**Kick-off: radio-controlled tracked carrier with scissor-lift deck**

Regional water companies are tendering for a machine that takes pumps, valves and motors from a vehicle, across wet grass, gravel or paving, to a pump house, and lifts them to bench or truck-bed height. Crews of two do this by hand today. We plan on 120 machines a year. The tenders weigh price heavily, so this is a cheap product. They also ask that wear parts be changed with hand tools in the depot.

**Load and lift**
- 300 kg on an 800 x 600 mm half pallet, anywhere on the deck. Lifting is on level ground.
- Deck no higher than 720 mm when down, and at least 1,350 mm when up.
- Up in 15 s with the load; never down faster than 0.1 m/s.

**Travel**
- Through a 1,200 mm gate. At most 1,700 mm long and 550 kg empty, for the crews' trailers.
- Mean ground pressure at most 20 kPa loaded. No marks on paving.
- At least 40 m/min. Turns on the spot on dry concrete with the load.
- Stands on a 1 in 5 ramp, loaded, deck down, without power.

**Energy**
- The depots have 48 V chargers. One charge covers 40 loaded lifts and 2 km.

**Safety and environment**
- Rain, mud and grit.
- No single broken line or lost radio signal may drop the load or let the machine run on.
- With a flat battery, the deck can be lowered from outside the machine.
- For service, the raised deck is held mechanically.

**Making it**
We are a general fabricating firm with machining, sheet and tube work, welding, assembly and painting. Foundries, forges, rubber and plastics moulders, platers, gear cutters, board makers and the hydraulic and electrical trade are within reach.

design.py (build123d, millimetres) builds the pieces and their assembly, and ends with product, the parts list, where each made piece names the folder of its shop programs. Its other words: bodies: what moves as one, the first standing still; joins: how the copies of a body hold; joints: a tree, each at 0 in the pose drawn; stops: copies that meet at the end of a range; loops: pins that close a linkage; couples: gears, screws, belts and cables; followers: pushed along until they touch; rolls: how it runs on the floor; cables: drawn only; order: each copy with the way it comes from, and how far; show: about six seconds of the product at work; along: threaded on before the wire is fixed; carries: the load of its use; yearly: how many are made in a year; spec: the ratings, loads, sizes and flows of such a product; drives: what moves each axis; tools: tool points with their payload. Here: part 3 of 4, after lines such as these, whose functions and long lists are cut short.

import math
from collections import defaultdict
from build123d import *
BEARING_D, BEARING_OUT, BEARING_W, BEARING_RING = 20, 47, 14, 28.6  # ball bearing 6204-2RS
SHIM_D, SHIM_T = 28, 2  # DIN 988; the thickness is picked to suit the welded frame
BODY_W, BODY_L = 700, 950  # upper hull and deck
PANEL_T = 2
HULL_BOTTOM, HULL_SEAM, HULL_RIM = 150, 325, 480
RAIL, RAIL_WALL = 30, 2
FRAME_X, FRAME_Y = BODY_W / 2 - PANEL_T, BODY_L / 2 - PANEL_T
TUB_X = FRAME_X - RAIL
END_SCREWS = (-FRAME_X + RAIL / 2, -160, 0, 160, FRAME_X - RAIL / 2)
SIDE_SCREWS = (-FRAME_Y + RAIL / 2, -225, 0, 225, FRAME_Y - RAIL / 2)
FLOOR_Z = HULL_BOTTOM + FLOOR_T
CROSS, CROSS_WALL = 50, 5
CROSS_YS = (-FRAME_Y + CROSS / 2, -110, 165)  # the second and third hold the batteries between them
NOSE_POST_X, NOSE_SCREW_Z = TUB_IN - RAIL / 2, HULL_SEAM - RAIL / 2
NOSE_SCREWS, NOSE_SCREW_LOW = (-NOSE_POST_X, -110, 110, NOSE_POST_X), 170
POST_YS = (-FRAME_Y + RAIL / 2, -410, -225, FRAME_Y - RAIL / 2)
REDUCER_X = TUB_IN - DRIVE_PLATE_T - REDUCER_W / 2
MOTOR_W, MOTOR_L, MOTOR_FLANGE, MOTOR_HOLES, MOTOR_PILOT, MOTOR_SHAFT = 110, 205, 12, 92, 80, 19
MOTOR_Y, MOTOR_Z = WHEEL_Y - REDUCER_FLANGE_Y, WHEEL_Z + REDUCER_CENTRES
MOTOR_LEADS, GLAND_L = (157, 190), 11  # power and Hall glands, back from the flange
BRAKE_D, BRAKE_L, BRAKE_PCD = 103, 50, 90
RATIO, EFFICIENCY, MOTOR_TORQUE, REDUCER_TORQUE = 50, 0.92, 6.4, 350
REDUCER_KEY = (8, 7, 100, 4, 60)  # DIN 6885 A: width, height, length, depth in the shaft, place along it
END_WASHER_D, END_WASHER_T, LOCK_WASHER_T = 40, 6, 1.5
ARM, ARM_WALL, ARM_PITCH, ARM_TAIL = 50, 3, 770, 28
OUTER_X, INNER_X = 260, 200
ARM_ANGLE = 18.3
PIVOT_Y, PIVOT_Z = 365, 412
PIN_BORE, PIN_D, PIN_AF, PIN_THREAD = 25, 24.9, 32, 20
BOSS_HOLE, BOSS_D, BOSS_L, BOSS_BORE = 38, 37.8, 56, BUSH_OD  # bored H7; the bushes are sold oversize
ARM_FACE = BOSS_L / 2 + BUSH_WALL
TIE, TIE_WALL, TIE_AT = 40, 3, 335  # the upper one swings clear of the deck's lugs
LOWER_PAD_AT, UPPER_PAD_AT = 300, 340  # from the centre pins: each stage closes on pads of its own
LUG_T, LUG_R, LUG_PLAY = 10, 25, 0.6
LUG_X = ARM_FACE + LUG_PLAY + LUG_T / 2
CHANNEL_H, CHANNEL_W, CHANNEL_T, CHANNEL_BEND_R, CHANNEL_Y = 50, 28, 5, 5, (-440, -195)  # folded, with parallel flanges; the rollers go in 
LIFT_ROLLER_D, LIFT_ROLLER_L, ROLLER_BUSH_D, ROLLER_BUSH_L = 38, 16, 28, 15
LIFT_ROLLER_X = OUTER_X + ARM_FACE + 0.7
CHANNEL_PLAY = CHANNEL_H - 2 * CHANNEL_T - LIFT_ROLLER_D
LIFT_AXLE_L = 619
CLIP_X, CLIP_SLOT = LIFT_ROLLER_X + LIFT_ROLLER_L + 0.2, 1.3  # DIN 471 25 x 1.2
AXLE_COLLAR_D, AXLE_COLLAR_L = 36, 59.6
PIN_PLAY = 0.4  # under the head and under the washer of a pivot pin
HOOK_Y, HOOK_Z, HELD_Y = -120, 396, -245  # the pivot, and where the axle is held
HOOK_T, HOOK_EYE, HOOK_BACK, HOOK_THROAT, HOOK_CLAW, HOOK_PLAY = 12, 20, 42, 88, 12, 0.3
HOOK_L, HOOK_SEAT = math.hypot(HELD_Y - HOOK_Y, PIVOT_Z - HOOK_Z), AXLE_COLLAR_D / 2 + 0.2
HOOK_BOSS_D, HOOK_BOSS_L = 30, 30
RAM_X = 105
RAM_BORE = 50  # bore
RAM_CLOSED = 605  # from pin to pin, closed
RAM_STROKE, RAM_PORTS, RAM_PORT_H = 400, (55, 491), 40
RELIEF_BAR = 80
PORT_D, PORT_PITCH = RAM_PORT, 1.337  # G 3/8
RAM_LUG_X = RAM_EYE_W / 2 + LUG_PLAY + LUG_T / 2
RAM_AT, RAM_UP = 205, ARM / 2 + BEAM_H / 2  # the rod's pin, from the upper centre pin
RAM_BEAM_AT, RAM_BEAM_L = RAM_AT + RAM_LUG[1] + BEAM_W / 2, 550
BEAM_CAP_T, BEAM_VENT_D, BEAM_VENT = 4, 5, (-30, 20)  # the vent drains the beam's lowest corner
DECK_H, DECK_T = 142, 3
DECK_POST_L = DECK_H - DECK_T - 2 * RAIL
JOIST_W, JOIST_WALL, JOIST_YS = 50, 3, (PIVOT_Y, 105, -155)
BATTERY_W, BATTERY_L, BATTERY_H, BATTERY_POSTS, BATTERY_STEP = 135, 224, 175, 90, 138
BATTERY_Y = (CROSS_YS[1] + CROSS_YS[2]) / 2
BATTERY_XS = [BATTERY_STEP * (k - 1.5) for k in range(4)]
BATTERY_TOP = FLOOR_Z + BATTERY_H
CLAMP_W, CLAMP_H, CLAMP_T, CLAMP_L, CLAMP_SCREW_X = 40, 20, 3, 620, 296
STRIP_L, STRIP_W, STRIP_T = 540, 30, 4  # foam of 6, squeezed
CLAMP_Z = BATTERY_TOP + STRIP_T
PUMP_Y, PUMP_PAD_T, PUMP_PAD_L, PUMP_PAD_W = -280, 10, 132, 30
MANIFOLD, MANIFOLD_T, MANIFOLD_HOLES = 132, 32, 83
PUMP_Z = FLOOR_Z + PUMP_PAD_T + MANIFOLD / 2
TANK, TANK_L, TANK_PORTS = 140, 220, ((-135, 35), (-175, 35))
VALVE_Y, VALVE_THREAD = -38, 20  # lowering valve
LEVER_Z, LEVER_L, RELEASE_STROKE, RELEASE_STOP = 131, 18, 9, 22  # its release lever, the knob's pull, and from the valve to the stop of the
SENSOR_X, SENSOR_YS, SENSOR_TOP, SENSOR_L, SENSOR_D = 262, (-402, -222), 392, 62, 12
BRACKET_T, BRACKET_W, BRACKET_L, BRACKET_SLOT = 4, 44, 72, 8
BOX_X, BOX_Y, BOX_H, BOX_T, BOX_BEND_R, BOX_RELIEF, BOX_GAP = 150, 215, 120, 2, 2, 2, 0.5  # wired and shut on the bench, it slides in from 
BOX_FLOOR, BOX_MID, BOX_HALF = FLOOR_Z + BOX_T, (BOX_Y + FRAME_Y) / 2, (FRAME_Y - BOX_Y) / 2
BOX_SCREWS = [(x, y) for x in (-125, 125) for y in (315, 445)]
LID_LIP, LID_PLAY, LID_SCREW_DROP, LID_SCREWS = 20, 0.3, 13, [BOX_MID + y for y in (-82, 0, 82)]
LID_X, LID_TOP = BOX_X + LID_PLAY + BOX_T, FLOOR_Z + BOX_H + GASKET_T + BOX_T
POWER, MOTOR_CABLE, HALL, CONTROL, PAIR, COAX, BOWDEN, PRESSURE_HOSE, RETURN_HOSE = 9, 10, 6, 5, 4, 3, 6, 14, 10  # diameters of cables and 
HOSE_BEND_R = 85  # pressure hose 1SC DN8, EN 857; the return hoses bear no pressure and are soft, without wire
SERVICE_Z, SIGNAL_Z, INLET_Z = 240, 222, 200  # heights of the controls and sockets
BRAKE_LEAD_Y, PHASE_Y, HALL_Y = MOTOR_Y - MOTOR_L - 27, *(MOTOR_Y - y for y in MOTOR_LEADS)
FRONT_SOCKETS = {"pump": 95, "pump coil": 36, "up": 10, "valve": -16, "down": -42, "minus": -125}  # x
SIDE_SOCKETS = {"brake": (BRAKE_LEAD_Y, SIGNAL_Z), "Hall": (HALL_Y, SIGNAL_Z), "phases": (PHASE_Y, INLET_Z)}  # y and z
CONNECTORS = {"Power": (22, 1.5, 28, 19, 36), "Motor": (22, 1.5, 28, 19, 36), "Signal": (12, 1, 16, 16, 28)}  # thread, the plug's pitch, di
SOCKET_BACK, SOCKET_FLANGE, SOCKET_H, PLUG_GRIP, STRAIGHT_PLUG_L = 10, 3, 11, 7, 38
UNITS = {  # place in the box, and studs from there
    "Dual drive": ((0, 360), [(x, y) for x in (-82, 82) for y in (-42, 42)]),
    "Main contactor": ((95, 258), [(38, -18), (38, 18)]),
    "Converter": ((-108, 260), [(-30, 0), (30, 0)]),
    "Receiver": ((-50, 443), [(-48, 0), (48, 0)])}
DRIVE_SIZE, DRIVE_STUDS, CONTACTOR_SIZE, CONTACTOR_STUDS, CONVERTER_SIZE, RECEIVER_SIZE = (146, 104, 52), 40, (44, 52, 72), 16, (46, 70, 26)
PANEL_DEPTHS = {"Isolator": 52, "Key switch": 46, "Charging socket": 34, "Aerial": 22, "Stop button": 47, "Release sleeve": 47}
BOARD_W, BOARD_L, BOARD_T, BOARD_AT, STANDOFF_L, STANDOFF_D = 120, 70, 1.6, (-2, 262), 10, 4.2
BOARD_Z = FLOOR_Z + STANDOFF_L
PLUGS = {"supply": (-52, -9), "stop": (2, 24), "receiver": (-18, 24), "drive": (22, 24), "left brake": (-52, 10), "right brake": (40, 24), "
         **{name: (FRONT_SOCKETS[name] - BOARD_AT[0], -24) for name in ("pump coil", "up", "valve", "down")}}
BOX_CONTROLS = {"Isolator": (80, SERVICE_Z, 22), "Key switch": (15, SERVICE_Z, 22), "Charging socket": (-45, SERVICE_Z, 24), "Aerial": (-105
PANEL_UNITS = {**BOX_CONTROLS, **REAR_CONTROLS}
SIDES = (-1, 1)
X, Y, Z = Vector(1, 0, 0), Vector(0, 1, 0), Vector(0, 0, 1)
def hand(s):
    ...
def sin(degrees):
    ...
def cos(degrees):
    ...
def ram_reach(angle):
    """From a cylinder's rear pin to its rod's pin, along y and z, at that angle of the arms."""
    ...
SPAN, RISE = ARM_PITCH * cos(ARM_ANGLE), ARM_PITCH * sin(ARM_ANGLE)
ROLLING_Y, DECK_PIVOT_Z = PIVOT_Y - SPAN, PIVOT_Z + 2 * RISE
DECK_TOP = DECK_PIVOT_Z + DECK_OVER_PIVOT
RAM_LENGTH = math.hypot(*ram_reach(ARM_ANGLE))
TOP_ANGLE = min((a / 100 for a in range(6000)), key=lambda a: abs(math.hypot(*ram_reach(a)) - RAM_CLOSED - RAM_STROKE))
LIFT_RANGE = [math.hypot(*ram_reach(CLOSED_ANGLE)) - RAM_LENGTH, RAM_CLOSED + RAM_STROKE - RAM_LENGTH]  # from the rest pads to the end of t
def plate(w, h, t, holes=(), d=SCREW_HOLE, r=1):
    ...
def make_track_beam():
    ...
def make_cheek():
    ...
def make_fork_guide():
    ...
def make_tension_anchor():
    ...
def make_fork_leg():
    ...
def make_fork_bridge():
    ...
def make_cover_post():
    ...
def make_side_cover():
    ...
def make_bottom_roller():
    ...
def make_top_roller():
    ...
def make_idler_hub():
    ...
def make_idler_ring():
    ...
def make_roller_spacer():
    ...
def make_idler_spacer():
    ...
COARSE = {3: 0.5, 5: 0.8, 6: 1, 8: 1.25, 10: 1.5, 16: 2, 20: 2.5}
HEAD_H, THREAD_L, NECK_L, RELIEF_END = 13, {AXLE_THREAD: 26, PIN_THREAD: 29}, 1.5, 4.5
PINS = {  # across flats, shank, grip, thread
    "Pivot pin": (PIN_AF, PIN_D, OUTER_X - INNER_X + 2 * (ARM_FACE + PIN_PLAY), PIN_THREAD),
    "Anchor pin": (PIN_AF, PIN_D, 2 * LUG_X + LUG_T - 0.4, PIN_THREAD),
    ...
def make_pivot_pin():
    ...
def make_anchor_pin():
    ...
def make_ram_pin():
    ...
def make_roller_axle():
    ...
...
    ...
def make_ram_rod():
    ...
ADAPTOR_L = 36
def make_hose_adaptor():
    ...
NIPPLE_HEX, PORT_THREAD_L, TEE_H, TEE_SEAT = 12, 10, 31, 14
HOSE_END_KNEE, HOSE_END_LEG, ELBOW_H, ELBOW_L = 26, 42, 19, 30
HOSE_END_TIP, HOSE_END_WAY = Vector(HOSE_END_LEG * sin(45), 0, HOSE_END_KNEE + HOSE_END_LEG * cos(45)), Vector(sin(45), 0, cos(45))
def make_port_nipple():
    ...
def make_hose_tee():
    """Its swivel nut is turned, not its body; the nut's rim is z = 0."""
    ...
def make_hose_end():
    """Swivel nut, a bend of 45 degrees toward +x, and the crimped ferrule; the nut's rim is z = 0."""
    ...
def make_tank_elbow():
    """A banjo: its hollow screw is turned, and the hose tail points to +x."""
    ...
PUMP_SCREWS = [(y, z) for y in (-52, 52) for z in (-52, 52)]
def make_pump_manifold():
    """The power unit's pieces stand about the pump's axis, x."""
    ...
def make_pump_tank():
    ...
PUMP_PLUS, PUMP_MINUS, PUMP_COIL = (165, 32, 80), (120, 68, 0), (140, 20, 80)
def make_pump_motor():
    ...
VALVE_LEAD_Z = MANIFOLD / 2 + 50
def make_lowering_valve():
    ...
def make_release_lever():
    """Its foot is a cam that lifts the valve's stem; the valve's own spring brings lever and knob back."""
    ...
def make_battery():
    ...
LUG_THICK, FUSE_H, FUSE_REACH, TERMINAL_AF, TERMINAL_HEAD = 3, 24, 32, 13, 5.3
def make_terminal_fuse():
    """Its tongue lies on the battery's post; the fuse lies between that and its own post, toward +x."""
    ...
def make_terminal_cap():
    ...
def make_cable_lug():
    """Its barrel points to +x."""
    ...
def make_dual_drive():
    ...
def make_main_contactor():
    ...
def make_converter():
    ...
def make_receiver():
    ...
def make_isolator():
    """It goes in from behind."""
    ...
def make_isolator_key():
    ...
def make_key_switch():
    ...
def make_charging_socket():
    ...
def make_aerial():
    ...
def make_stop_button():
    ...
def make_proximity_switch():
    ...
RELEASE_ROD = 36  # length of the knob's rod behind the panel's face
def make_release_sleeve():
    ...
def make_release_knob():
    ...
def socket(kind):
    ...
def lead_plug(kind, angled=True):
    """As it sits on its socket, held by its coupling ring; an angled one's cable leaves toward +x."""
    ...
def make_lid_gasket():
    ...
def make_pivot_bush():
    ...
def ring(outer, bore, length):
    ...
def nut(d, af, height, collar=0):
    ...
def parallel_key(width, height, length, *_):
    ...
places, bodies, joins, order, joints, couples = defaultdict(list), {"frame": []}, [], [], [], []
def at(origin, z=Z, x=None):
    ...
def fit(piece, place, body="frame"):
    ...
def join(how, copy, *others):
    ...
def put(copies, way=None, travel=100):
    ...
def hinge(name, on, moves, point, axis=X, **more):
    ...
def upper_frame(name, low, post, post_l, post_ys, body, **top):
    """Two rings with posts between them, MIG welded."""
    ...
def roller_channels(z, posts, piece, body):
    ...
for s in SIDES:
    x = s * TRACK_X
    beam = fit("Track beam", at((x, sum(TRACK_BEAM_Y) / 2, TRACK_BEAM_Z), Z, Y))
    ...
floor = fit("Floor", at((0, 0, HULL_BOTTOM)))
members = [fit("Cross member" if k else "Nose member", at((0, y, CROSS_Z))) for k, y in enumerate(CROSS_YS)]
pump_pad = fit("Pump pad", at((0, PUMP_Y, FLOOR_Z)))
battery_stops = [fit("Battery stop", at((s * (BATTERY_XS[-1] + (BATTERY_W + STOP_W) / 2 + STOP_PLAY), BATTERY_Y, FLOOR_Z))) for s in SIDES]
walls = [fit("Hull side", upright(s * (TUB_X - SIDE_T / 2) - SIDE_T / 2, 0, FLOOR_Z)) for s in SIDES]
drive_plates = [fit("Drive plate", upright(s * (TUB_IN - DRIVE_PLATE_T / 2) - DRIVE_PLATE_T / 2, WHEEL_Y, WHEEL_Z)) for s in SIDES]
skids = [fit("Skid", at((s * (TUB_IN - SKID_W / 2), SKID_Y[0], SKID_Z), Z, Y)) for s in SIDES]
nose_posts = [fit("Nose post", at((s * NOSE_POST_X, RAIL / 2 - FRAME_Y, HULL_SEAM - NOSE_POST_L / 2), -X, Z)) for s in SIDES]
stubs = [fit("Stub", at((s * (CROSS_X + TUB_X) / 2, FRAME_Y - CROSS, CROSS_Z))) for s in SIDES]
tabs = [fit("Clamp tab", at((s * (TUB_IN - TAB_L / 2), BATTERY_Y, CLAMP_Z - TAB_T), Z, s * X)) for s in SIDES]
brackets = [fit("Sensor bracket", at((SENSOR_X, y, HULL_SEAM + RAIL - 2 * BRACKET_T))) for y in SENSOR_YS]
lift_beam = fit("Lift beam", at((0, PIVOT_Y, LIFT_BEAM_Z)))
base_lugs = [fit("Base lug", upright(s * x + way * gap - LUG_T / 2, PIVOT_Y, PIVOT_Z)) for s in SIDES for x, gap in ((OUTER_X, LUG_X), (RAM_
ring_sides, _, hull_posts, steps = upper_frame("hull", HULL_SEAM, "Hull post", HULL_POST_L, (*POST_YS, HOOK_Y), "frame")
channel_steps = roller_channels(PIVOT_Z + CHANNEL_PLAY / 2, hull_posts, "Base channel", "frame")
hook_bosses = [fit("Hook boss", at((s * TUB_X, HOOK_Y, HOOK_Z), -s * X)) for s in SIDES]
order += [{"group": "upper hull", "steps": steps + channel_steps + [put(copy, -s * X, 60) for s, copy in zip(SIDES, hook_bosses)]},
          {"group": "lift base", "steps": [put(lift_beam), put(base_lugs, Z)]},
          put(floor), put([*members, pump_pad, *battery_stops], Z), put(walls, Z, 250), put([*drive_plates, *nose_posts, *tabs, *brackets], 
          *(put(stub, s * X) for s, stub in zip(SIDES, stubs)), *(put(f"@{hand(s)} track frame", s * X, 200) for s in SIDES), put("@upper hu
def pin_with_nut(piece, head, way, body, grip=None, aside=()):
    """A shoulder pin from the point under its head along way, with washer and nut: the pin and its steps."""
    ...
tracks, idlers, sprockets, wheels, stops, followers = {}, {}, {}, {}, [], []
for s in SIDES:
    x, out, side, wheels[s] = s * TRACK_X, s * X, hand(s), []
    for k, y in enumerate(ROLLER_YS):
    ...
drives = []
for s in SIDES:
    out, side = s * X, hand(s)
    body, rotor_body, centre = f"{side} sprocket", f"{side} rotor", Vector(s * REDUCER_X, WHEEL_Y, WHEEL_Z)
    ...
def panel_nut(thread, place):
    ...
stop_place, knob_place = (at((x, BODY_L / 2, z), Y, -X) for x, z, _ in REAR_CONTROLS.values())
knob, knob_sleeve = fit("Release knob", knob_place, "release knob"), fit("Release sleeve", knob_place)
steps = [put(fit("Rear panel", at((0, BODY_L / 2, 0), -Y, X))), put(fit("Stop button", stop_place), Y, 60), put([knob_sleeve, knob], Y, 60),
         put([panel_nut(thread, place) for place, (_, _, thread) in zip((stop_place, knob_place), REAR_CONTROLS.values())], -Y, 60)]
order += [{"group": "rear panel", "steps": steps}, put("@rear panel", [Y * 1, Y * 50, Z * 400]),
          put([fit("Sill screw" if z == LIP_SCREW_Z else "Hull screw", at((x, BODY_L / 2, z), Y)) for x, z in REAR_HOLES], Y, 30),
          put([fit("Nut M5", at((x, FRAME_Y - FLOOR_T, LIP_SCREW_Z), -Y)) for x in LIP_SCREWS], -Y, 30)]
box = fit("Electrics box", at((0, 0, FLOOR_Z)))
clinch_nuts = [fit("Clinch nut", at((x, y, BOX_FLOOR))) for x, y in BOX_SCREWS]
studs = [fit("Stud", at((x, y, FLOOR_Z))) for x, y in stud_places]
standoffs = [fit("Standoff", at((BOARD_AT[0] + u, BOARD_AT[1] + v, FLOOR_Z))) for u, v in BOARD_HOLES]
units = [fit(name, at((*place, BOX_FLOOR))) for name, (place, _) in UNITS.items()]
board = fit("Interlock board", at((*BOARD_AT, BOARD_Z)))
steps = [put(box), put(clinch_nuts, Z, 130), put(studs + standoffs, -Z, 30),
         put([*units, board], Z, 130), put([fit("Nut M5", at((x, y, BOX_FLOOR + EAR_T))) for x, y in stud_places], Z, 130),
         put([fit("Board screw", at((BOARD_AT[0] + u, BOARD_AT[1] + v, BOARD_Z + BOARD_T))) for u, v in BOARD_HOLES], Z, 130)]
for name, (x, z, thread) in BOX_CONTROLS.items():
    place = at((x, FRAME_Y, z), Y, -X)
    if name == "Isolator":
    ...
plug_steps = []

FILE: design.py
for kind, point, way, lead in SOCKETS.values():
    straight = lead == way
    place = at(point, way, X if straight else lead)
    steps += [put(fit(f"{kind} socket", place), way, 20), put(panel_nut(CONNECTORS[kind][0], place), [-way * (SOCKET_BACK - 1), 60 * Z])]
    plug_steps.append(put(fit("Straight plug" if straight else f"{kind} plug", place), [way * (PLUG_GRIP + 1), *([-8 * Y] if kind == "Motor" else []), 200 * Z]))
lid, gasket = fit("Box lid", at((0, 2 * BOX_MID, LID_TOP), -Z, X)), fit("Lid gasket", at((0, BOX_MID, FLOOR_Z + BOX_H)))
join("glue", gasket, lid)
steps += [{"group": "lid", "steps": [put(lid), put(gasket, -Z, 30)]}, put("@lid", Z, 40),
          *(put([fit("Hull screw", at((s * LID_X, y, LID_TOP - LID_SCREW_DROP), s * X)) for y in LID_SCREWS], s * X, 20) for s in SIDES)]
order += [{"group": "electrics", "steps": steps}, put("@electrics", Y, 500), put([fit("Box screw", at((x, y, HULL_BOTTOM), -Z)) for x, y in BOX_SCREWS], -Z, 30), *plug_steps]

# Power unit, batteries and sensors

pump = at((0, PUMP_Y, PUMP_Z))
lever, tee = fit("Release lever", pump, "release lever"), pump * Pos(0, 0, MANIFOLD / 2 + NIPPLE_HEX)
tee_ends = {s: tee * at((s * TEE_SEAT, 0, TEE_H), s * X, Y) for s in SIDES}
elbows = [pump * at((x, y, TANK / 2 + 4), Z, Y) for x, y in TANK_PORTS]
joints.append({"name": "release", "type": "slide", "on": "frame", "moves": "release knob", "at": knob_place.position, "axis": Y, "range": [0, RELEASE_STROKE], "holds_by": "hand"})
hinge("release lever", "frame", "release lever", (0, PUMP_Y + VALVE_Y, PUMP_Z + LEVER_Z), -X, range=[0, math.degrees(RELEASE_STROKE / LEVER_L)])
couples.append({"follows": "release lever", "drive": "release", "ratio": math.degrees(1 / LEVER_L), "cable": True})
steps = [put([*(fit(name, pump) for name in ("Pump manifold", "Pump tank", "Pump motor", "Lowering valve")), lever]),
         put([fit("Pump motor screw", pump * at((MANIFOLD_T / 2 + 6, y, z), X)) for y, z in PUMP_SCREWS], X, 200)]
order += [{"group": "power unit", "steps": steps}, put("@power unit", Z, 350),
          put([fit("Pump bolt", at((x, PUMP_Y + y, HULL_BOTTOM), -Z)) for x, y in PUMP_HOLES], -Z, 40),
          put([fit("Port nipple", pump * Pos(0, 0, MANIFOLD / 2)), *(fit("Tank elbow", place) for place in elbows)], Z, 200), put(fit("Hose tee", tee), Z, 200),
          *(put(fit("Hose end", tee_ends[s]), s * X, 20) for s in SIDES),
          put([fit("Battery", at((x, BATTERY_Y, FLOOR_Z))) for x in BATTERY_XS], Z, 350),
          put(fit("Foam strip", at((0, BATTERY_Y, BATTERY_TOP))), Z, 200), put(fit("Battery clamp", at((0, BATTERY_Y, CLAMP_Z))), Z, 200),
          put([fit("Clamp screw", at((s * CLAMP_SCREW_X, BATTERY_Y, CLAMP_Z + CLAMP_T))) for s in SIDES], Z, 200)]
POST_Z, POST_FRONT, POST_REAR = BATTERY_TOP + 12, BATTERY_Y - BATTERY_POSTS, BATTERY_Y + BATTERY_POSTS
FUSE_X = BATTERY_XS[3] - FUSE_REACH
TERMINALS = [(BATTERY_XS[k], y, POST_Z, ways) for k, y, ways in (  # each post and the ways in which its lugs point
    (0, POST_REAR, (Y, -X)), (0, POST_FRONT, (X,)), (1, POST_FRONT, (-X,)), (1, POST_REAR, (X,)), (2, POST_REAR, (-X,)), (2, POST_FRONT, (X,)), (3, POST_FRONT, (-X,)), (3, POST_REAR, ()))]
order.append(put(fit("Terminal fuse", at((BATTERY_XS[3], POST_REAR, POST_Z), Z, -X)), Z, 150))
for x, y, z, ways in [*TERMINALS, (FUSE_X, POST_REAR, POST_Z + FUSE_H, (Y,))]:
    head = at((x, y, z + LUG_THICK * max(len(ways), 1)))
    bolt, cap = fit("Long terminal bolt" if len(ways) > 1 else "Terminal bolt", head), fit("Terminal cap", head)
    join("press", cap, bolt)
    order += [*(put(fit("Cable lug", at((x, y, z + LUG_THICK * k), Z, way)), Z, 150) for k, way in enumerate(ways)), put(bolt, Z, 150), put(cap, Z, 150)]
join("glue", "Foam strip-1", "Battery clamp-1")
bracket_z = HULL_SEAM + RAIL - 2 * BRACKET_T
order += [put([fit(name, at((SENSOR_X, y, SENSOR_TOP))) for name, y in zip(("Lower limit sensor", "Upper limit sensor"), SENSOR_YS)], Z, 150),
          put([fit("Sensor nut", at((SENSOR_X, y, bracket_z + BRACKET_T))) for y in SENSOR_YS], Z, 150),
          put([fit("Sensor nut", at((SENSOR_X, y, bracket_z), -Z)) for y in SENSOR_YS], -Z, 25)]

# Service hooks, thrown back: they lie on the edge of the battery clamp

clamp_edge = Vector(0, BATTERY_Y - CLAMP_W / 2 - HOOK_Y, CLAMP_Z + CLAMP_H - HOOK_Z)
HOOK_REST = clamp_edge.get_angle(Y) - math.degrees(math.acos((clamp_edge.length ** 2 + HOOK_L ** 2 - HOOK_BACK ** 2) / (2 * clamp_edge.length * HOOK_L)))
raised_axle = Vector(0, PIVOT_Y - ARM_PITCH * cos(TOP_ANGLE) - HOOK_Y, PIVOT_Z - HOOK_Z)
HOOK_SWING = HOOK_REST + raised_axle.get_angle(Y) + math.degrees((HOOK_SEAT - AXLE_COLLAR_D / 2) / raised_axle.length)
hooks = {}
for s in SIDES:
    body, face = f"{hand(s)} service hook", TUB_X - HOOK_BOSS_L
    middle = Vector(s * (face - HOOK_PLAY - HOOK_T / 2), HOOK_Y, HOOK_Z)
    hooks[s] = fit("Service hook", at(middle + HOOK_T / 2 * X, -X, (0, cos(HOOK_REST), -sin(HOOK_REST))), body)
    order += [put(hooks[s], Z, 150), put(fit("Hook pin", at((s * (face - PINS["Hook pin"][2]), HOOK_Y, HOOK_Z), s * X)), -s * X, 45)]
    hinge(body, "frame", body, middle, range=[0, HOOK_SWING], after={"lift": LIFT_RANGE[1]})
    stops.append({"joint": body, "at": 0, "between": [hooks[s], "Battery clamp-1"]})

# Scissor: the axes of an arm frame are along the arms toward the idlers, across the machine, and up


def arm_frame(stage, rising):
    return at((0, PIVOT_Y - SPAN / 2, PIVOT_Z + (stage + 0.5) * RISE), (0, rising * sin(ARM_ANGLE), cos(ARM_ANGLE)), (0, -cos(ARM_ANGLE), rising * sin(ARM_ANGLE)))


def arm_with_bosses(frame, x, body):
    """The arm, the steps that weld its bosses in, and its bushes on the -x and the +x side."""
    arm = fit("Arm", frame * Pos(0, x, 0), body)
    bosses, bushes = [], {way: [] for way in SIDES}
    for along in ARM_HOLES:
        bosses.append(fit("Arm boss", frame * at((along, x - BOSS_L / 2, 0), Y), body))
        join("weld", bosses[-1], arm)
        for way in SIDES:
            bushes[way].append(fit("Pivot bush", frame * at((along, x + way * BOSS_L / 2, 0), way * Y), body))
            join("press", bushes[way][-1], bosses[-1])
    return arm, put(bosses, X, 60), bushes


def rest_pad(frame, along, x, arm, body, up=1):
    """up: 1 on top of the arm, -1 under it."""
    pad = fit("Rest pad", frame * at((along, x, up * ARM / 2), up * Z), body)
    join("weld", pad, arm)
    return pad


def bush_steps(*arms):
    return [put([copy for arm in arms for copy in arm[2][way]], way * X, 30) for way in SIDES]


lower_outer, lower_inner, upper_inner, upper_outer = arm_frame(0, 1), arm_frame(0, -1), arm_frame(1, -1), arm_frame(1, 1)
for s in SIDES:
    body = f"{hand(s)} lower outer arm"
    arm = arm_with_bosses(lower_outer, s * OUTER_X, body)
    pad = rest_pad(lower_outer, -LOWER_PAD_AT, s * OUTER_X, arm[0], body)
    order.append({"group": body, "steps": [put(arm[0]), arm[1], put(pad, Z, 20), *bush_steps(arm)]})
arms, pads = {}, []
for body, frame, x in (("lower inner arms", lower_inner, INNER_X), ("upper inner arms", upper_inner, INNER_X), ("upper outer arms", upper_outer, OUTER_X)):
    left, right = pair = arms[body] = [arm_with_bosses(frame, s * x, body) for s in SIDES]
    if x == INNER_X:
        tie = fit("Arm tie", frame * at((TIE_AT if frame is lower_inner else -TIE_AT, 0, 0), Z, Y), body)
        steps = [put(tie), put(left[0], -X), put(right[0], X)]
    else:
        tie = fit("Ram beam", frame * at((RAM_BEAM_AT, 0, RAM_UP), Z, Y), body)
        lugs = [fit("Ram lug", frame * at((RAM_AT, s * RAM_X + way * RAM_LUG_X - LUG_T / 2, RAM_UP), Y, -Z), body) for s in SIDES for way in SIDES]
        caps = [fit("Beam cap", frame * at((RAM_BEAM_AT, s * (RAM_BEAM_L + BEAM_CAP_T) / 2 - BEAM_CAP_T / 2, RAM_UP), Y), body) for s in SIDES]
        join("weld", tie, *lugs, *caps)
        for cap, arm in zip(caps, pair):
            join("weld", cap, arm[0])
        steps = [put(tie), put(caps[0], -X, 20), put(caps[1], X, 20), put(lugs, -frame.x_axis.direction), put([left[0], right[0]], -frame.z_axis.direction)]
    join("weld", tie, left[0], right[0])
    steps += [left[1], right[1]]
    if frame is lower_inner:
        pads = [rest_pad(frame, LOWER_PAD_AT, s * x, arm[0], body) for s, arm in zip(SIDES, pair)]
        steps.append(put(pads, Z, 20))
    else:
        along = UPPER_PAD_AT if frame is upper_outer else -UPPER_PAD_AT
        steps.append(put([rest_pad(frame, along, s * x, arm[0], body, -1) for s, arm in zip(SIDES, pair)], -Z, 20))
    order.append({"group": body, "steps": steps + bush_steps(*pair)})


def pivot_pins(y, z, body):
    return [step for s in SIDES for step in pin_with_nut("Pivot pin", (s * (OUTER_X + ARM_FACE + PIN_PLAY), y, z), -s * X, body or f"{hand(s)} lower outer arm")[1]]


def clevis_pins(piece, x, gap, y, z, body, head, *aside):
    """head: 1 where the pins go in from outside, -1 from the middle."""
    return [step for s in SIDES for step in pin_with_nut(piece, (s * (x + head * (gap + LUG_T / 2)), y, z), -head * s * X, body, 2 * gap + LUG_T, aside)[1]]


def rolling_end(level, z, collar_x, body):
    """Collars, axle, rollers and thrust pads are fitted to a pair of arms on the bench; gives the collars."""
    collars = [fit("Axle collar", at((s * collar_x, ROLLING_Y, z), s * X, -Y), body) for s in SIDES]
    screws = [fit("Set screw M6", at((s * (collar_x + AXLE_COLLAR_L / 2), ROLLING_Y - PIN_D / 2 - 6, z), -Y), body) for s in SIDES]
    axle = fit("Lift axle", at((-LIFT_AXLE_L / 2, ROLLING_Y, z), X), body)
    steps = [put("@" + body), put(collars, -Y, 60), put(axle, X, LIFT_AXLE_L + 50), put(screws, -Y, 20)]
    for s in SIDES:
        name, place = f"{hand(s)} {level} roller", at((s * LIFT_ROLLER_X, ROLLING_Y, z), s * X)
        roller, bush = fit("Lift roller", place, name), fit("Roller bush", place * Pos(0, 0, (LIFT_ROLLER_L - ROLLER_BUSH_L) / 2), name)
        pad = fit("Thrust pad", at((s * LIFT_AXLE_L / 2, ROLLING_Y, z), s * X), body)
        join("press", bush, roller)
        join("press", pad, axle)
        order.append({"group": name, "steps": [put(roller), put(bush, s * X, 30)]})
        steps += [put("@" + name, s * X, 40), put(fit("Circlip", at((s * CLIP_X, ROLLING_Y, z), s * X), body), s * X, 50), put(pad, s * X, 20)]
        hinge(name, body, name, place.position)
    order.append({"group": f"{level} rolling frame", "steps": steps})
    return collars


MID_Y, KNUCKLE_Z = PIVOT_Y - SPAN / 2, PIVOT_Z + RISE
ROLL_IN, DECK_TILT = CHANNEL_Y[1] - ROLLING_Y + LIFT_ROLLER_D / 2 + 5, 10  # the rollers go into the channels from behind, those of the deck with the deck tipped forward

base_collars = rolling_end("base", PIVOT_Z, INNER_X + ARM_FACE + 0.2, "lower inner arms")
rolling_end("deck", DECK_PIVOT_Z, OUTER_X - ARM_FACE - 0.2 - AXLE_COLLAR_L, "upper outer arms")
stops += [{"joint": f"{hand(s)} service hook", "at": HOOK_SWING, "between": [hooks[s], collar]} for s, collar in zip(SIDES, base_collars)]
order += [put("@base rolling frame", [ROLL_IN * Y, 300 * Z]), *(put(f"@{hand(s)} lower outer arm", Z, 320) for s in SIDES),
          *clevis_pins("Anchor pin", OUTER_X, LUG_X, PIVOT_Y, PIVOT_Z, "frame", 1, 45 * Y + 100 * Z, 150 * Y), *pivot_pins(MID_Y, PIVOT_Z + RISE / 2, None)]

ram_way = Vector(0, *ram_reach(ARM_ANGLE)).normalized()
ram_pin = Vector(0, PIVOT_Y, PIVOT_Z) + ram_way * RAM_LENGTH
rams, ram_ends, barrels, rods = {}, {}, [], []
for s in SIDES:
    side = hand(s)
    rams[s] = at((s * RAM_X, PIVOT_Y, PIVOT_Z), X.cross(ram_way), ram_way)
    barrels.append(fit("Cylinder barrel", rams[s], f"{side} barrel"))
    rods.append(fit("Cylinder rod", rams[s] * Pos(RAM_LENGTH - RAM_CLOSED, 0, 0), f"{side} rod"))
    fittings = [fit(name, rams[s] * Pos(x, 0, RAM_PORT_H), f"{side} barrel") for name, x in zip(("Burst valve", "Hose adaptor"), RAM_PORTS)]
    ram_ends[s] = rams[s] * Pos(RAM_PORTS[0], 0, RAM_PORT_H + NIPPLE_HEX)
    steps = [put([barrels[-1], rods[-1]]), put(fittings, X.cross(ram_way), 30), put(fit("Hose end", ram_ends[s], f"{side} barrel"), X.cross(ram_way), 30)]
    order += [{"group": f"{side} cylinder", "steps": steps}, put(f"@{side} cylinder", Z, 350)]
    hinge(f"{side} cylinder pin", "frame", f"{side} barrel", rams[s].position)
    joints.append({"name": "lift" if s < 0 else "right cylinder", "type": "slide", "on": f"{side} barrel", "moves": f"{side} rod", "at": rams[s].position, "axis": ram_way, "range": LIFT_RANGE})
order += [*clevis_pins("Ram pin", RAM_X, RAM_LUG_X, PIVOT_Y, PIVOT_Z, "frame", -1, 45 * Y + 100 * Z, 150 * Y),
          {"group": "upper stage", "steps": [put("@upper inner arms"), put("@deck rolling frame", Z, 350), *pivot_pins(MID_Y, KNUCKLE_Z + RISE / 2, "upper outer arms")]},
          put("@upper stage", Z, 350), *pivot_pins(ROLLING_Y, KNUCKLE_Z, None), *pivot_pins(PIVOT_Y, KNUCKLE_Z, "upper outer arms"),
          *clevis_pins("Ram pin", RAM_X, RAM_LUG_X, ram_pin.Y, ram_pin.Z, "upper outer arms", -1, 100 * Z)]

# Deck, MIG welded

DECK_LOW = DECK_TOP - DECK_H
_, deck_sides, deck_posts, steps = upper_frame("deck", DECK_LOW, "Deck post", DECK_POST_L, POST_YS, "deck", lower=("Skirt side rail", "Skirt end rail"), side="Deck side rail", end="Deck end rail")
channel_steps = roller_channels(DECK_PIVOT_Z - CHANNEL_PLAY / 2, deck_posts, "Deck channel", "deck")
joists = [fit("Deck joist", at((0, y, DECK_TOP - DECK_T - RAIL / 2)), "deck") for y in JOIST_YS]
deck_lugs = [fit("Deck lug", at((s * INNER_X + way * LUG_X - LUG_T / 2, PIVOT_Y, DECK_PIVOT_Z), X, -Y), "deck") for s in SIDES for way in SIDES]
for copy in joists:
    join("weld", copy, *deck_sides)
join("weld", joists[0], *deck_lugs)
order += [{"group": "deck", "steps": steps + channel_steps + [put(joists, Z, 50), put(deck_lugs, -Z, 150)]},
          {**put("@deck", [-ROLL_IN * Vector(0, cos(DECK_TILT), sin(DECK_TILT)), 250 * Z]), "turn": {"at": (0, ROLLING_Y, DECK_PIVOT_Z), "axis": X, "angle": DECK_TILT}},
          *clevis_pins("Anchor pin", INNER_X, LUG_X, PIVOT_Y, DECK_PIVOT_Z, "deck", -1, 45 * Y - 100 * Z, 150 * Y)]

# Panels


def panel(piece, origin, way, along, holes, screw, body):
    place = at(origin, way, along)
    order.extend([put(fit(piece, place, body), way, 20), put([fit(screw, place * Pos(x, y, DECK_T if way == Z else PANEL_T), body) for x, y in holes], way, 20)])


for s in SIDES:
    panel("Side panel", (s * FRAME_X, 0, HULL_SEAM + UPPER_H / 2), s * X, Y, panel_holes(SIDE_SCREWS, UPPER_H), "Hull screw", "frame")
    panel("Side skirt", (s * FRAME_X, 0, DECK_LOW + SKIRT_H / 2), s * X, Y, panel_holes(SIDE_SCREWS, SKIRT_H), "Deck screw", "deck")
for s in SIDES:
    panel("End skirt", (0, s * FRAME_Y, DECK_LOW + SKIRT_H / 2), s * Y, X, panel_holes(END_SCREWS, SKIRT_H), "Deck screw", "deck")
nose_z = (HULL_SEAM + HULL_BOTTOM - 0.5) / 2
panel("Front panel", (0, -FRAME_Y, HULL_SEAM + UPPER_H / 2), -Y, X, panel_holes(END_SCREWS, UPPER_H), "Hull screw", "frame")
panel("Nose panel", (0, -FRAME_Y, nose_z), -Y, X, [(way * NOSE_POST_X, NOSE_SCREW_Z - nose_z) for way in SIDES], "Hull screw", "frame")
order.append(put([fit("Sill screw", at((x, -BODY_L / 2, NOSE_SCREW_LOW), -Y)) for x in NOSE_SCREWS], -Y, 20))
panel("Deck plate", (0, 0, DECK_TOP - DECK_T), Z, X, TOP_HOLES, "Deck screw", "deck")

hinge("left base pivot", "frame", "left lower outer arm", (-OUTER_X, PIVOT_Y, PIVOT_Z))
hinge("right base pivot", "frame", "right lower outer arm", (OUTER_X, PIVOT_Y, PIVOT_Z))
hinge("lower centre pin", "left lower outer arm", "lower inner arms", (-OUTER_X, MID_Y, PIVOT_Z + RISE / 2))
hinge("front knuckle", "left lower outer arm", "upper inner arms", (-OUTER_X, ROLLING_Y, KNUCKLE_Z))
hinge("rear knuckle", "lower inner arms", "upper outer arms", (-OUTER_X, PIVOT_Y, KNUCKLE_Z))
hinge("deck pivot", "upper inner arms", "deck", (-INNER_X, PIVOT_Y, DECK_PIVOT_Z))
loops = [{"between": ["right lower outer arm", "lower inner arms"], "at": (OUTER_X, MID_Y, PIVOT_Z + RISE / 2), "axis": X},
         {"between": ["upper inner arms", "upper outer arms"], "at": (-OUTER_X, MID_Y, KNUCKLE_Z + RISE / 2), "axis": X},
         {"between": ["frame", "left base roller"], "type": "slot", "at": (-LIFT_ROLLER_X - LIFT_ROLLER_L / 2, ROLLING_Y, PIVOT_Z), "axis": X, "along": Y},
         {"between": ["deck", "left deck roller"], "type": "slot", "at": (-LIFT_ROLLER_X - LIFT_ROLLER_L / 2, ROLLING_Y, DECK_PIVOT_Z), "axis": X, "along": Y},
         *({"between": [f"{hand(s)} rod", "upper outer arms"], "at": ram_pin + s * RAM_X * X, "axis": X} for s in SIDES)]
stops += [{"joint": "lift", "at": LIFT_RANGE[0], "between": [pads[0], arms["upper inner arms"][0][0]]}, {"joint": "lift", "at": LIFT_RANGE[1], "between": [rods[0], barrels[0]]}]  # the upper limit switch stops the pump just before the pistons bottom
LIFT_FORCE = round(2 * math.pi * RAM_BORE ** 2 / 4 * RELIEF_BAR / 10, -2)
drives.append({"joint": "lift", "by": [barrels[0], rods[0]], "rated": LIFT_FORCE, "peak": LIFT_FORCE, "speed": 30, "brake": True})



def laid(radius, *corners):
    """Points and headings along a path in the hull whose corners are rounded to that radius."""
    corners = [Vector(corner) for corner in corners]
    ways = [(b - a).normalized() for a, b in zip(corners, corners[1:])]
    points = [(corners[0], ways[0])]
    for corner, before, after in zip(corners[1:], ways, ways[1:]):
        turn = math.radians(before.get_angle(after))
        reach, middle = radius * math.tan(turn / 2), (after - before).normalized() * radius * (1 / math.cos(turn / 2) - 1)
        points += [(corner - before * reach, before), (corner + middle, (before + after).normalized()), (corner + after * reach, after)]
    points.append((corners[-1], ways[-1]))
    return [["frame", point, way] for k, (point, way) in enumerate(points) if not k or (point - points[k - 1][0]).length > 0.5]


def cable(d, *corners, finish="black rubber", radius=None, first=(), then=()):
    return {"d": d, "finish": finish, "through": [*first, *laid(radius or 3.2 * d, *corners), *then]}


def plug(name, z=None):
    """The top of a plug on the board, or a point over it."""
    return BOARD_AT[0] + PLUGS[name][0], BOARD_AT[1] + PLUGS[name][1], z or BOARD_Z + BOARD_T + (11 if name in ("supply", "stop") else 7)


def to_plug(name, z):
    return plug(name, z), plug(name)


def on_pump(point):
    return Vector(point) + Vector(0, PUMP_Y, PUMP_Z)


def hose_end(place):
    """Where the hose leaves a bent end fitting, and its heading."""
    tip = (place * Pos(HOSE_END_TIP)).position
    return tip, (place * Pos(HOSE_END_TIP + HOSE_END_WAY)).position - tip


def inside(name):
    """The back of a socket."""
    return SOCKETS[name][1] - SOCKETS[name][2] * SOCKET_BACK


def outside(name):
    """Where the cable leaves the plug on a socket."""
    kind, point, way, lead = SOCKETS[name]
    return point + (way * STRAIGHT_PLUG_L if lead == way else way * CONNECTORS[kind][3] + lead * CONNECTORS[kind][4])


def on_unit(name, x, y, z):
    return Vector(*UNITS[name][0], BOX_FLOOR) + Vector(x, y, z)


def behind(name, x=0, y=0, z=0):
    """From the inner end of a unit in the rear panel or the box's rear wall."""
    return Vector(PANEL_UNITS[name][0] + x, (FRAME_Y if name in BOX_CONTROLS else BODY_L / 2) - PANEL_DEPTHS[name] + y, PANEL_UNITS[name][1] + z)


def level(point, z):
    return Vector(point.X, point.Y, z)


GUTTER_X, PUMP_RUN_Y, PUMP_RUN_Z, OVER_MOTORS = 294, -170, 222, 335  # beside the batteries, behind the power unit, and over the motors
RED, LUG_END, LINK_Z, HOSE_Z, RETURN_Z = "red rubber", 30, POST_Z + 5, POST_Z + 20, POST_Z + 38
LOW_RUN, MIDDLE_RUN, HIGH_RUN, TOP_RUN = 205, 229, 250, 263  # heights at which the thin cables cross the box
drive_plus, drive_minus = (on_unit("Dual drive", way * DRIVE_STUDS, -DRIVE_STUDS, DRIVE_SIZE[2] + 15) for way in (1, -1))
contactor_in, contactor_out = (level(on_unit("Main contactor", 0, way * CONTACTOR_STUDS, 0), SERVICE_Z) for way in (1, -1))
battery_side, load_side = behind("Isolator", 15), behind("Isolator", -15)

# 48 V
cables = [cable(POWER, (BATTERY_XS[k] + LUG_END, y, LINK_Z), (BATTERY_XS[k + 1] - LUG_END, y, LINK_Z)) for k, y in enumerate((POST_FRONT, POST_REAR, POST_FRONT))]
cables += [
    cable(POWER, (FUSE_X, POST_REAR + LUG_END, LINK_Z + FUSE_H), level(outside("plus"), LINK_Z + FUSE_H), outside("plus"), finish=RED),
    cable(POWER, inside("plus"), battery_side + (5, 4, 0), finish=RED),
    cable(POWER, load_side, contactor_in + 6 * Y, finish=RED),
    cable(POWER, contactor_out - 6 * X, (drive_plus.X, contactor_out.Y, SERVICE_Z), drive_plus - 7 * Y, finish=RED),
    cable(POWER, contactor_out - 6 * Y, inside("pump"), finish=RED),
    cable(POWER, outside("pump"), outside("pump") + 20 * X, (GUTTER_X, outside("pump").Y, PUMP_RUN_Z), (GUTTER_X, PUMP_RUN_Y, PUMP_RUN_Z),
          (PUMP_PLUS[0], PUMP_RUN_Y, PUMP_Z + PUMP_PLUS[2]), on_pump(PUMP_PLUS), finish=RED),
    cable(POWER, (BATTERY_XS[0], POST_REAR + LUG_END, LINK_Z), (BATTERY_XS[0], outside("minus").Y, LINK_Z), level(outside("minus"), LINK_Z), outside("minus")),
    cable(POWER, inside("minus"), (inside("minus").X, drive_minus.Y, SERVICE_Z), drive_minus - 7 * X),
    cable(POWER, (BATTERY_XS[0] - LUG_END, POST_REAR, LINK_Z + LUG_THICK), (-GUTTER_X, POST_REAR, LINK_Z + LUG_THICK), (-GUTTER_X, POST_REAR, PUMP_Z), (-GUTTER_X, PUMP_RUN_Y, PUMP_Z),
          (PUMP_MINUS[0], PUMP_RUN_Y, PUMP_Z), on_pump(PUMP_MINUS))]
HALL_X, HALL_INLET_Y = 119, 365
for s in SIDES:
    side = hand(s)
    for name, d, high in (("phases", MOTOR_CABLE, MOTOR_W / 2 + GLAND_L), ("Hall", HALL, MOTOR_W / 2 + GLAND_L), ("brake", PAIR, BRAKE_D / 2)):
        start, end = Vector(s * REDUCER_X, SIDE_SOCKETS[name][0], MOTOR_Z + high), outside(f"{side} {name}")
        cables.append(cable(d, start, level(start, OVER_MOTORS), level(end, OVER_MOTORS), end))
    cables += [cable(MOTOR_CABLE, inside(f"{side} phases"), (s * DRIVE_SIZE[0] / 2, PHASE_Y, INLET_Z)),
               cable(HALL, inside(f"{side} Hall"), (s * HALL_X, HALL_Y, SIGNAL_Z), (s * HALL_X, HALL_INLET_Y, INLET_Z), (s * DRIVE_SIZE[0] / 2, HALL_INLET_Y, INLET_Z))]
converter_out, converter_plus, converter_minus = (on_unit("Converter", x, y, CONVERTER_SIZE[2] + 6) for x, y in ((13, -7), (0, 18), (13, 27)))
key_out, socket_plus, socket_minus = behind("Key switch"), behind("Charging socket", 5, 0, 3), behind("Charging socket", -5, 0, -2)
cables += [
    cable(PAIR, load_side + (-5, 8, 0), behind("Key switch", 10, 2), finish=RED),
    cable(PAIR, key_out, key_out - 30 * Y, level(key_out - (30, 30, 0), HIGH_RUN), (converter_plus.X, key_out.Y - 30, HIGH_RUN), level(converter_plus, HIGH_RUN), converter_plus, finish=RED),
    cable(PAIR, converter_minus, level(converter_minus, drive_minus.Z - 8), drive_minus - (6, 4, 8)),
    cable(PAIR, socket_plus, socket_plus - 25 * Y, level(socket_plus + (40, -29, 0), TOP_RUN), level(battery_side + 6 * Y, TOP_RUN), battery_side + (0, 6, 5), finish=RED),
    cable(PAIR, socket_minus, socket_minus - 20 * Y, drive_minus + 7 * Y)]

# 24 V and signals
receiver_top, receiver_out, receiver_in = on_unit("Receiver", 30, -13, RECEIVER_SIZE[2]), *(on_unit("Receiver", way * RECEIVER_SIZE[0] / 2, -5, 20) for way in (1, -1))
drive_front, drive_rear, round_contactor = UNITS["Dual drive"][0][1] - DRIVE_SIZE[1] / 2, UNITS["Dual drive"][0][1] + DRIVE_SIZE[1] / 2, Vector(126, 296, LOW_RUN)
aerial, stop_lead = behind("Aerial"), behind("Stop button", 0, 6, -10)
cables += [
    cable(CONTROL, converter_out, level(converter_out, LOW_RUN + 3), *to_plug("supply", LOW_RUN + 3)),
    cable(CONTROL, stop_lead, level(stop_lead, OVER_MOTORS), level(outside("stop"), OVER_MOTORS), outside("stop")),
    cable(CONTROL, inside("stop"), inside("stop") + 25 * X, level(inside("stop") + (45, -45, 0), TOP_RUN), *to_plug("stop", TOP_RUN)),
    cable(CONTROL, receiver_top, level(receiver_top, MIDDLE_RUN), *to_plug("receiver", MIDDLE_RUN)),
    cable(CONTROL, (plug("drive")[0], drive_front, INLET_Z), *to_plug("drive", INLET_Z)),
    cable(CONTROL, receiver_out, receiver_out + 40 * X, (receiver_out.X + 40, drive_rear, receiver_out.Z)),
    cable(COAX, aerial, (aerial.X, receiver_in.Y, aerial.Z), (aerial.X, receiver_in.Y, receiver_in.Z), receiver_in),
    cable(PAIR, (contactor_in.X - CONTACTOR_SIZE[0] / 2, plug("contactor")[1], LOW_RUN), *to_plug("contactor", LOW_RUN)),
    cable(PAIR, inside("left brake"), inside("left brake") + 30 * X, *to_plug("left brake", SIGNAL_Z)),
    cable(PAIR, inside("right brake"), (round_contactor.X, BRAKE_LEAD_Y, SIGNAL_Z), round_contactor, round_contactor - 60 * X, *to_plug("right brake", LOW_RUN))]
sensor_tail, coil, valve = SENSOR_TOP - SENSOR_L, on_pump(PUMP_COIL), on_pump((15, VALVE_Y, VALVE_LEAD_Z))
BRANCHES = {  # from where a cable leaves the right gutter
    "pump coil": [coil + 60 * Y, coil],
    "up": [Vector(SENSOR_X, SENSOR_YS[1], sensor_tail - drop) for drop in (70, 0)],
    "valve": [valve + 210 * X, valve],
    "down": [Vector(SENSOR_X, SENSOR_YS[0], sensor_tail - drop) for drop in (70, 0)]}
LANE_X, LANE_Y, LANE_STEP, LANE_Z = 282, 146, 5, FLOOR_Z + CROSS + PAIR / 2 + 0.5  # they lie side by side on the cross members
for k, (name, branch) in enumerate(BRANCHES.items()):
    x, lane_x, lane_y = FRONT_SOCKETS[name], LANE_X + LANE_STEP * k, LANE_Y + LANE_STEP * k
    cables += [cable(PAIR, *to_plug(name, SERVICE_Z)[::-1], inside(name)),
               cable(PAIR, outside(name), (x, lane_y, SERVICE_Z), (x + 35, lane_y, LANE_Z), (lane_x, lane_y, LANE_Z), (lane_x, branch[0].Y, LANE_Z), *branch)]

# The release's Bowden cable, over the lift beam and the batteries to the lever on the lowering valve
BOWDEN_Z, BOWDEN_R = POST_Z + 18, 80
sheath, sheath_stop = behind("Release sleeve"), on_pump((0, VALVE_Y + RELEASE_STOP, LEVER_Z + LEVER_L))
cables.append(cable(BOWDEN, sheath, sheath - 100 * Y, (sheath.X, 190, BOWDEN_Z), (sheath.X, -150, BOWDEN_Z), sheath_stop + 65 * Y, sheath_stop, radius=BOWDEN_R,
                    first=[["release knob", knob_place.position - RELEASE_ROD * Y, -Y]], then=[["release lever", on_pump((0, VALVE_Y + 5, LEVER_Z + LEVER_L)), -Y]]))

# Oil: from the tee to each burst valve. The rod sides hold no oil; what leaks past a piston goes back to the tank, and they breathe through the same hose
LOOP_Y = 165  # the slack for the full lift lies on the batteries
for s, elbow, (rise_y, across_y) in zip(SIDES[::-1], elbows, ((-135, -70), (-115, -40))):
    (start, way), (end, back), barrel = hose_end(tee_ends[s]), hose_end(ram_ends[s]), f"{hand(s)} barrel"
    cables.append(cable(PRESSURE_HOSE, start, start + way * (s * RAM_X - start.X) / way.X, (s * RAM_X, CROSS_YS[1], HOSE_Z), (s * RAM_X, BATTERY_Y + CLAMP_W / 2, HOSE_Z),
                        radius=HOSE_BEND_R, then=[[barrel, end, -back]]))
    tank = (elbow * Pos(ELBOW_L, 0, ELBOW_H)).position
    cables.append(cable(RETURN_HOSE, tank, tank + 25 * Y, (tank.X, rise_y, RETURN_Z), (s * 10, across_y, RETURN_Z),
                        (s * 10, LOOP_Y, RETURN_Z), (s * 80, LOOP_Y, RETURN_Z), (s * 80, LOOP_Y - 35, RETURN_Z),
                        then=[["left lower outer arm", (s * 102, 0, 490), (Z - 0.5 * Y).normalized()],
                              [barrel, (rams[s] * Pos(RAM_PORTS[1], 0, RAM_PORT_H + ADAPTOR_L)).position, -rams[s].z_axis.direction]]))

# Supply rails
#   48 V, 52 Ah: four batteries in series, terminal fuse 150 A, isolator, main contactor; 25 mm2 to the dual drive (2 x 47 A, limited to 2 x 56 A, which is the reducers' rating) and the pump (55 A).
#   48 V, 5 A: isolator, key switch with fused lead, converter. The charging socket (20 A, fused lead) lies before the isolator.
#   24 V, 10 A: converter to the interlock board, which feeds the receiver and both limit sensors, and through the stop button every coil (4 A at most).
# What drives what
#   Track motors: dual drive, by a phase cable 3 x 6 mm2 and a Hall cable 5 x 0.25 mm2 each; their speeds come from the receiver, 4 cores.
#   Track brakes, 1 A each: board channels 1 and 3, released by the dual drive's brake output, 2 cores each.
#   Main contactor, 0.35 A: board channel 5, held in while the receiver has its signal, 2 cores.
#   Pump contactor, 0.7 A: board channel 4, from the receiver's UP through the upper limit sensor, which opens over the axle collar, 2 cores each.
#   Lowering valve, 0.8 A: board channel 2, from the receiver's DOWN, 2 cores; without power, the knob on the rear panel. The deck closes at 90 mm/s at most.
#   Lower limit sensor: through the board to the dual drive, which creeps unless the deck is within 150 mm of closed, 2 cores.
#   Stop button: 2 cores; it takes the 24 V off all coils, so that the main contactor drops, the brakes close and the valve shuts.
# Pins of the M12 sockets; a two-core lead in the wrong socket stays dead
#   Lower limit sensor 1 and 4, upper limit sensor 1 and 2, lowering valve 3 and 5, pump contactor 2 and 3, brakes 3 and 4, stop button 2 and 5.

HULL_PAINT, LIFT_PAINT, ARM_PAINT, FRAME_PAINT, ZINC = "#646b76 paint", "#b4161c paint", "#8c161c paint", "#2b2a28 paint", "zinc steel"
S235, S355, C45, ALLOY = "mild steel S235", "structural steel S355", "steel C45", "alloy steel 42CrMo4"
REDUCER = f"helical-hypoid gearbox (reducer) size 75, {RATIO}:1, hollow shaft 28, {REDUCER_TORQUE} N m, efficiency {EFFICIENCY:.0%}"
MOTOR = f"brushless motor 110, 48 V 2000 W, 3000 rpm, {MOTOR_TORQUE} N m, IP65, Hall sensors, keyed shaft 19 at both ends"
BRAKE = "spring-applied brake 6 N m, 24 V 25 W, bore 19, flange"
UCF = "square flange bearing, 205 insert, bore 25, bolts 70 apart"
CYLINDER = "single-acting hydraulic lift cylinder 50/30 x 400, low-friction seals (breakaway under 1 bar), dry-bushed eyes for 25 mm pins, 180 bar"
POWER_UNIT = f"hydraulic power unit 48 V 2000 W, 7 l/min, 4 l tank, relief at {RELIEF_BAR} bar, check valve, lowering flow held to 4 l/min, contactor, lowering valve 24 V with release lever"
ISOLATOR = "battery isolator switch 60 V 200 A, IP67"
WHEEL_BEARING = "sealed ball bearing 6204-2RS, 20 x 47 x 14, greased for life"
RELEASE = "pull knob with Bowden cable, bulkhead M12"
LINED = "mild steel strip with sintered bronze and PTFE lining"


def thread(d, start, way, length, pitch=None, male=False):
    return {"male": male, "d": d, "pitch": pitch or COARSE[d], "from": start, "to": Vector(start) + way * length}


def pin_thread(name):
    _, _, grip, d = PINS[name]
    return [thread(d, (0, 0, grip + THREAD_L[d]), -Z, THREAD_L[d] - RELIEF_END, male=True)]


def panel_thread(name):
    return [thread(PANEL_UNITS[name][2], (0, 0, 0), -Z, 14, 1.5, True)]


def port_thread(start, way, male=True):
    return thread(PORT_D, start, way, PORT_THREAD_L, PORT_PITCH, male)


PORT_THREAD, SWIVEL_NUT = [port_thread((0, 0, 0), -Z)], [port_thread((0, 0, 0), Z, False)]
NIPPLE_THREADS = [*PORT_THREAD, port_thread((0, 0, NIPPLE_HEX), Z)]


def socket_threads(kind):
    d, pitch = CONNECTORS[kind][:2]
    return [thread(d, (0, 0, 0), -Z, SOCKET_BACK, 1.5, True), thread(d, (0, 0, SOCKET_H), -Z, SOCKET_H - SOCKET_FLANGE, pitch, True)]


def plug_thread(kind):
    return [thread(CONNECTORS[kind][0], (0, 0, SOCKET_H), -Z, PLUG_GRIP, CONNECTORS[kind][1])]


def made(folder, finish, material=S235, **more):
    return {"folder": folder, "material": material, "finish": finish, **more}


def bought(what, finish, material=None, grams=None, **more):
    return {"bought": what, "finish": finish, **({"material": material, "grams": grams} if material else {}), **more}


def copies(piece, shape):
    return [place * shape for place in places[piece]]


if __name__ == "__main__":
    assembly = Compound(children=[
        *copies("Track beam", make_track_beam()),  # Track beam
        *copies("Cheek", make_cheek()),  # Cheek
        *copies("Fork guide", make_fork_guide()),  # Fork guide
        *copies("Tension anchor", make_tension_anchor()),  # Tension anchor
        *copies("Cover post", make_cover_post()),  # Cover post
        *copies("Fork leg", make_fork_leg()),  # Fork leg
        *copies("Fork bridge", make_fork_bridge()),  # Fork bridge
        *copies("Side cover", make_side_cover()),  # Side cover
        *copies("Bottom roller", make_bottom_roller()),  # Bottom roller
        *copies("Top roller", make_top_roller()),  # Top roller
        *copies("Idler hub", make_idler_hub()),  # Idler hub
        *copies("Idler ring", make_idler_ring()),  # Idler ring
        *copies("Roller spacer", make_roller_spacer()),  # Roller spacer
        *copies("Idler spacer", make_idler_spacer()),  # Idler spacer
        *copies("Roller axle", make_roller_axle()),  # Roller axle
        *copies("Idler axle", make_idler_axle()),  # Idler axle
        *copies("Sprocket ring", make_sprocket_ring()),  # Sprocket ring
        *copies("Sprocket hub", make_sprocket_hub()),  # Sprocket hub
        *copies("Drive shaft", make_drive_shaft()),  # Drive shaft
        *copies("Shaft spacer", make_shaft_spacer()),  # Shaft spacer
        *copies("End washer", make_end_washer()),  # End washer
        *copies("Drive plate", make_drive_plate()),  # Drive plate
        *copies("Skid", make_skid()),  # Skid
        *copies("Floor", make_floor()),  # Floor
        *copies("Hull side", make_hull_side()),  # Hull side
        *copies("Nose member", make_nose_member()),  # Nose member
        *copies("Cross member", make_cross_member()),  # Cross member
        *copies("Stub", make_stub()),  # Stub
        *copies("Nose post", make_nose_post()),  # Nose post
        *copies("Side rail", make_side_rail()),  # Side rail
        *copies("End rail", make_end_rail()),  # End rail
        *copies("Hull post", make_hull_post()),  # Hull post
        *copies("Side panel", make_side_panel()),  # Side panel
        *copies("Front panel", make_front_panel()),  # Front panel
        *copies("Nose panel", make_nose_panel()),  # Nose panel
        *copies("Rear panel", make_rear_panel()),  # Rear panel
        *copies("Clamp tab", make_clamp_tab()),  # Clamp tab
        *copies("Battery clamp", make_battery_clamp()),  # Battery clamp
        *copies("Pump pad", make_pump_pad()),  # Pump pad

        *copies("Sensor bracket", make_sensor_bracket()),  # Sensor bracket
        *copies("Lift beam", make_lift_beam()),  # Lift beam
        *copies("Base lug", make_base_lug()),  # Base lug
        *copies("Base channel", make_roller_channel()),  # Base channel
        *copies("Battery stop", make_battery_stop()),  # Battery stop
        *copies("Arm", make_arm()),  # Arm
        *copies("Arm boss", make_arm_boss()),  # Arm boss
        *copies("Pivot bush", make_pivot_bush()),  # Pivot bush
        *copies("Arm tie", make_arm_tie()),  # Arm tie
        *copies("Rest pad", make_rest_pad()),  # Rest pad
        *copies("Ram beam", make_ram_beam()),  # Ram beam
        *copies("Ram lug", make_ram_lug()),  # Ram lug
        *copies("Pivot pin", make_pivot_pin()),  # Pivot pin
        *copies("Anchor pin", make_anchor_pin()),  # Anchor pin
        *copies("Ram pin", make_ram_pin()),  # Ram pin
        *copies("Lift axle", make_lift_axle()),  # Lift axle
        *copies("Lift roller", make_lift_roller()),  # Lift roller
        *copies("Axle collar", make_axle_collar()),  # Axle collar
        *copies("Thrust pad", make_thrust_pad()),  # Thrust pad
        *copies("Service hook", make_service_hook()),  # Service hook
        *copies("Hook boss", make_hook_boss()),  # Hook boss
        *copies("Hook pin", make_hook_pin()),  # Hook pin
        *copies("Skirt side rail", make_side_rail()),  # Skirt side rail
        *copies("Skirt end rail", make_end_rail()),  # Skirt end rail
        *copies("Deck side rail", make_deck_side_rail()),  # Deck side rail
        *copies("Deck end rail", make_deck_end_rail()),  # Deck end rail
        *copies("Deck post", make_deck_post()),  # Deck post
        *copies("Deck joist", make_deck_joist()),  # Deck joist
        *copies("Deck lug", make_deck_lug()),  # Deck lug
        *copies("Deck channel", make_roller_channel()),  # Deck channel
        *copies("Side skirt", make_side_skirt()),  # Side skirt
        *copies("End skirt", make_end_skirt()),  # End skirt
        *copies("Deck plate", make_deck_plate()),  # Deck plate
        *copies("Electrics box", make_electrics_box()),  # Electrics box
        *copies("Box lid", make_box_lid()),  # Box lid
        *copies("Interlock board", make_interlock_board()),  # Interlock board
        *copies("Beam cap", make_beam_cap()),  # Beam cap
        *copies("Track", make_track()),  # Track
        *copies("Reducer case", make_reducer_case()),  # Reducer case
        *copies("Reducer wheel", make_reducer_wheel()),  # Reducer wheel
        *copies("Reducer pinion", make_reducer_pinion()),  # Reducer pinion
        *copies("Motor stator", make_motor_stator()),  # Motor stator
        *copies("Motor rotor", make_motor_rotor()),  # Motor rotor
        *copies("Brake body", make_brake_body()),  # Brake body
        *copies("Brake disc", make_brake_disc()),  # Brake disc
        *copies("Flange bearing housing", make_flange_bearing_housing()),  # Flange bearing housing
        *copies("Flange bearing ring", make_flange_bearing_ring()),  # Flange bearing ring
        *copies("Bearing outer ring", ring(BEARING_OUT, BEARING_RING + 0.1, BEARING_W)),  # Bearing outer ring
        *copies("Bearing inner ring", ring(BEARING_RING, BEARING_D, BEARING_W)),  # Bearing inner ring
        *copies("Cylinder barrel", make_ram_barrel()),  # Cylinder barrel
        *copies("Cylinder rod", make_ram_rod()),  # Cylinder rod
        *copies("Burst valve", make_port_nipple()),  # Burst valve
        *copies("Port nipple", make_port_nipple()),  # Port nipple
        *copies("Hose end", make_hose_end()),  # Hose end
        *copies("Tank elbow", make_tank_elbow()),  # Tank elbow
        *copies("Hose adaptor", make_hose_adaptor()),  # Hose adaptor
        *copies("Hose tee", make_hose_tee()),  # Hose tee
        *copies("Pump manifold", make_pump_manifold()),  # Pump manifold
        *copies("Pump tank", make_pump_tank()),  # Pump tank
        *copies("Pump motor", make_pump_motor()),  # Pump motor
        *copies("Lowering valve", make_lowering_valve()),  # Lowering valve
        *copies("Release lever", make_release_lever()),  # Release lever
        *copies("Release sleeve", make_release_sleeve()),  # Release sleeve
        *copies("Release knob", make_release_knob()),  # Release knob
        *copies("Battery", make_battery()),  # Battery
        *copies("Terminal fuse", make_terminal_fuse()),  # Terminal fuse
        *copies("Terminal cap", make_terminal_cap()),  # Terminal cap
        *copies("Cable lug", make_cable_lug()),  # Cable lug
        *copies("Dual drive", make_dual_drive()),  # Dual drive
        *copies("Main contactor", make_main_contactor()),  # Main contactor
        *copies("Converter", make_converter()),  # Converter
        *copies("Receiver", make_receiver()),  # Receiver
        *copies("Isolator", make_isolator()),  # Isolator
        *copies("Isolator key", make_isolator_key()),  # Isolator key
        *copies("Key switch", make_key_switch()),  # Key switch
        *copies("Charging socket", make_charging_socket()),  # Charging socket
        *copies("Aerial", make_aerial()),  # Aerial
        *copies("Stop button", make_stop_button()),  # Stop button
        *copies("Lower limit sensor", make_proximity_switch()),  # Lower limit sensor
        *copies("Upper limit sensor", make_proximity_switch()),  # Upper limit sensor
        *copies("Sensor nut", nut(12, 17, 4)),  # Sensor nut
        *copies("Panel nut M12", nut(12, 17, 5)),  # Panel nut M12
        *copies("Panel nut M22", nut(22, 27, 5)),  # Panel nut M22
        *copies("Panel nut M24", nut(24, 30, 5)),  # Panel nut M24
        *copies("Power socket", socket("Power")),  # Power socket
        *copies("Power plug", lead_plug("Power")),  # Power plug
        *copies("Motor socket", socket("Motor")),  # Motor socket
        *copies("Motor plug", lead_plug("Motor")),  # Motor plug
        *copies("Signal socket", socket("Signal")),  # Signal socket
        *copies("Signal plug", lead_plug("Signal")),  # Signal plug
        *copies("Straight plug", lead_plug("Signal", angled=False)),  # Straight plug
        *copies("Lid gasket", make_lid_gasket()),  # Lid gasket
        *copies("Lock washer", ring(16, 10.5, LOCK_WASHER_T)),  # Lock washer
        *copies("Foam strip", plate(STRIP_L, STRIP_W, STRIP_T, r=0)),  # Foam strip
        *copies("Roller bush", ring(ROLLER_BUSH_D, PIN_BORE, ROLLER_BUSH_L)),  # Roller bush
        *copies("Shim", ring(SHIM_D, BEARING_D + 0.1, SHIM_T)),  # Shim
        *copies("Reducer key", parallel_key(*REDUCER_KEY)),  # Reducer key
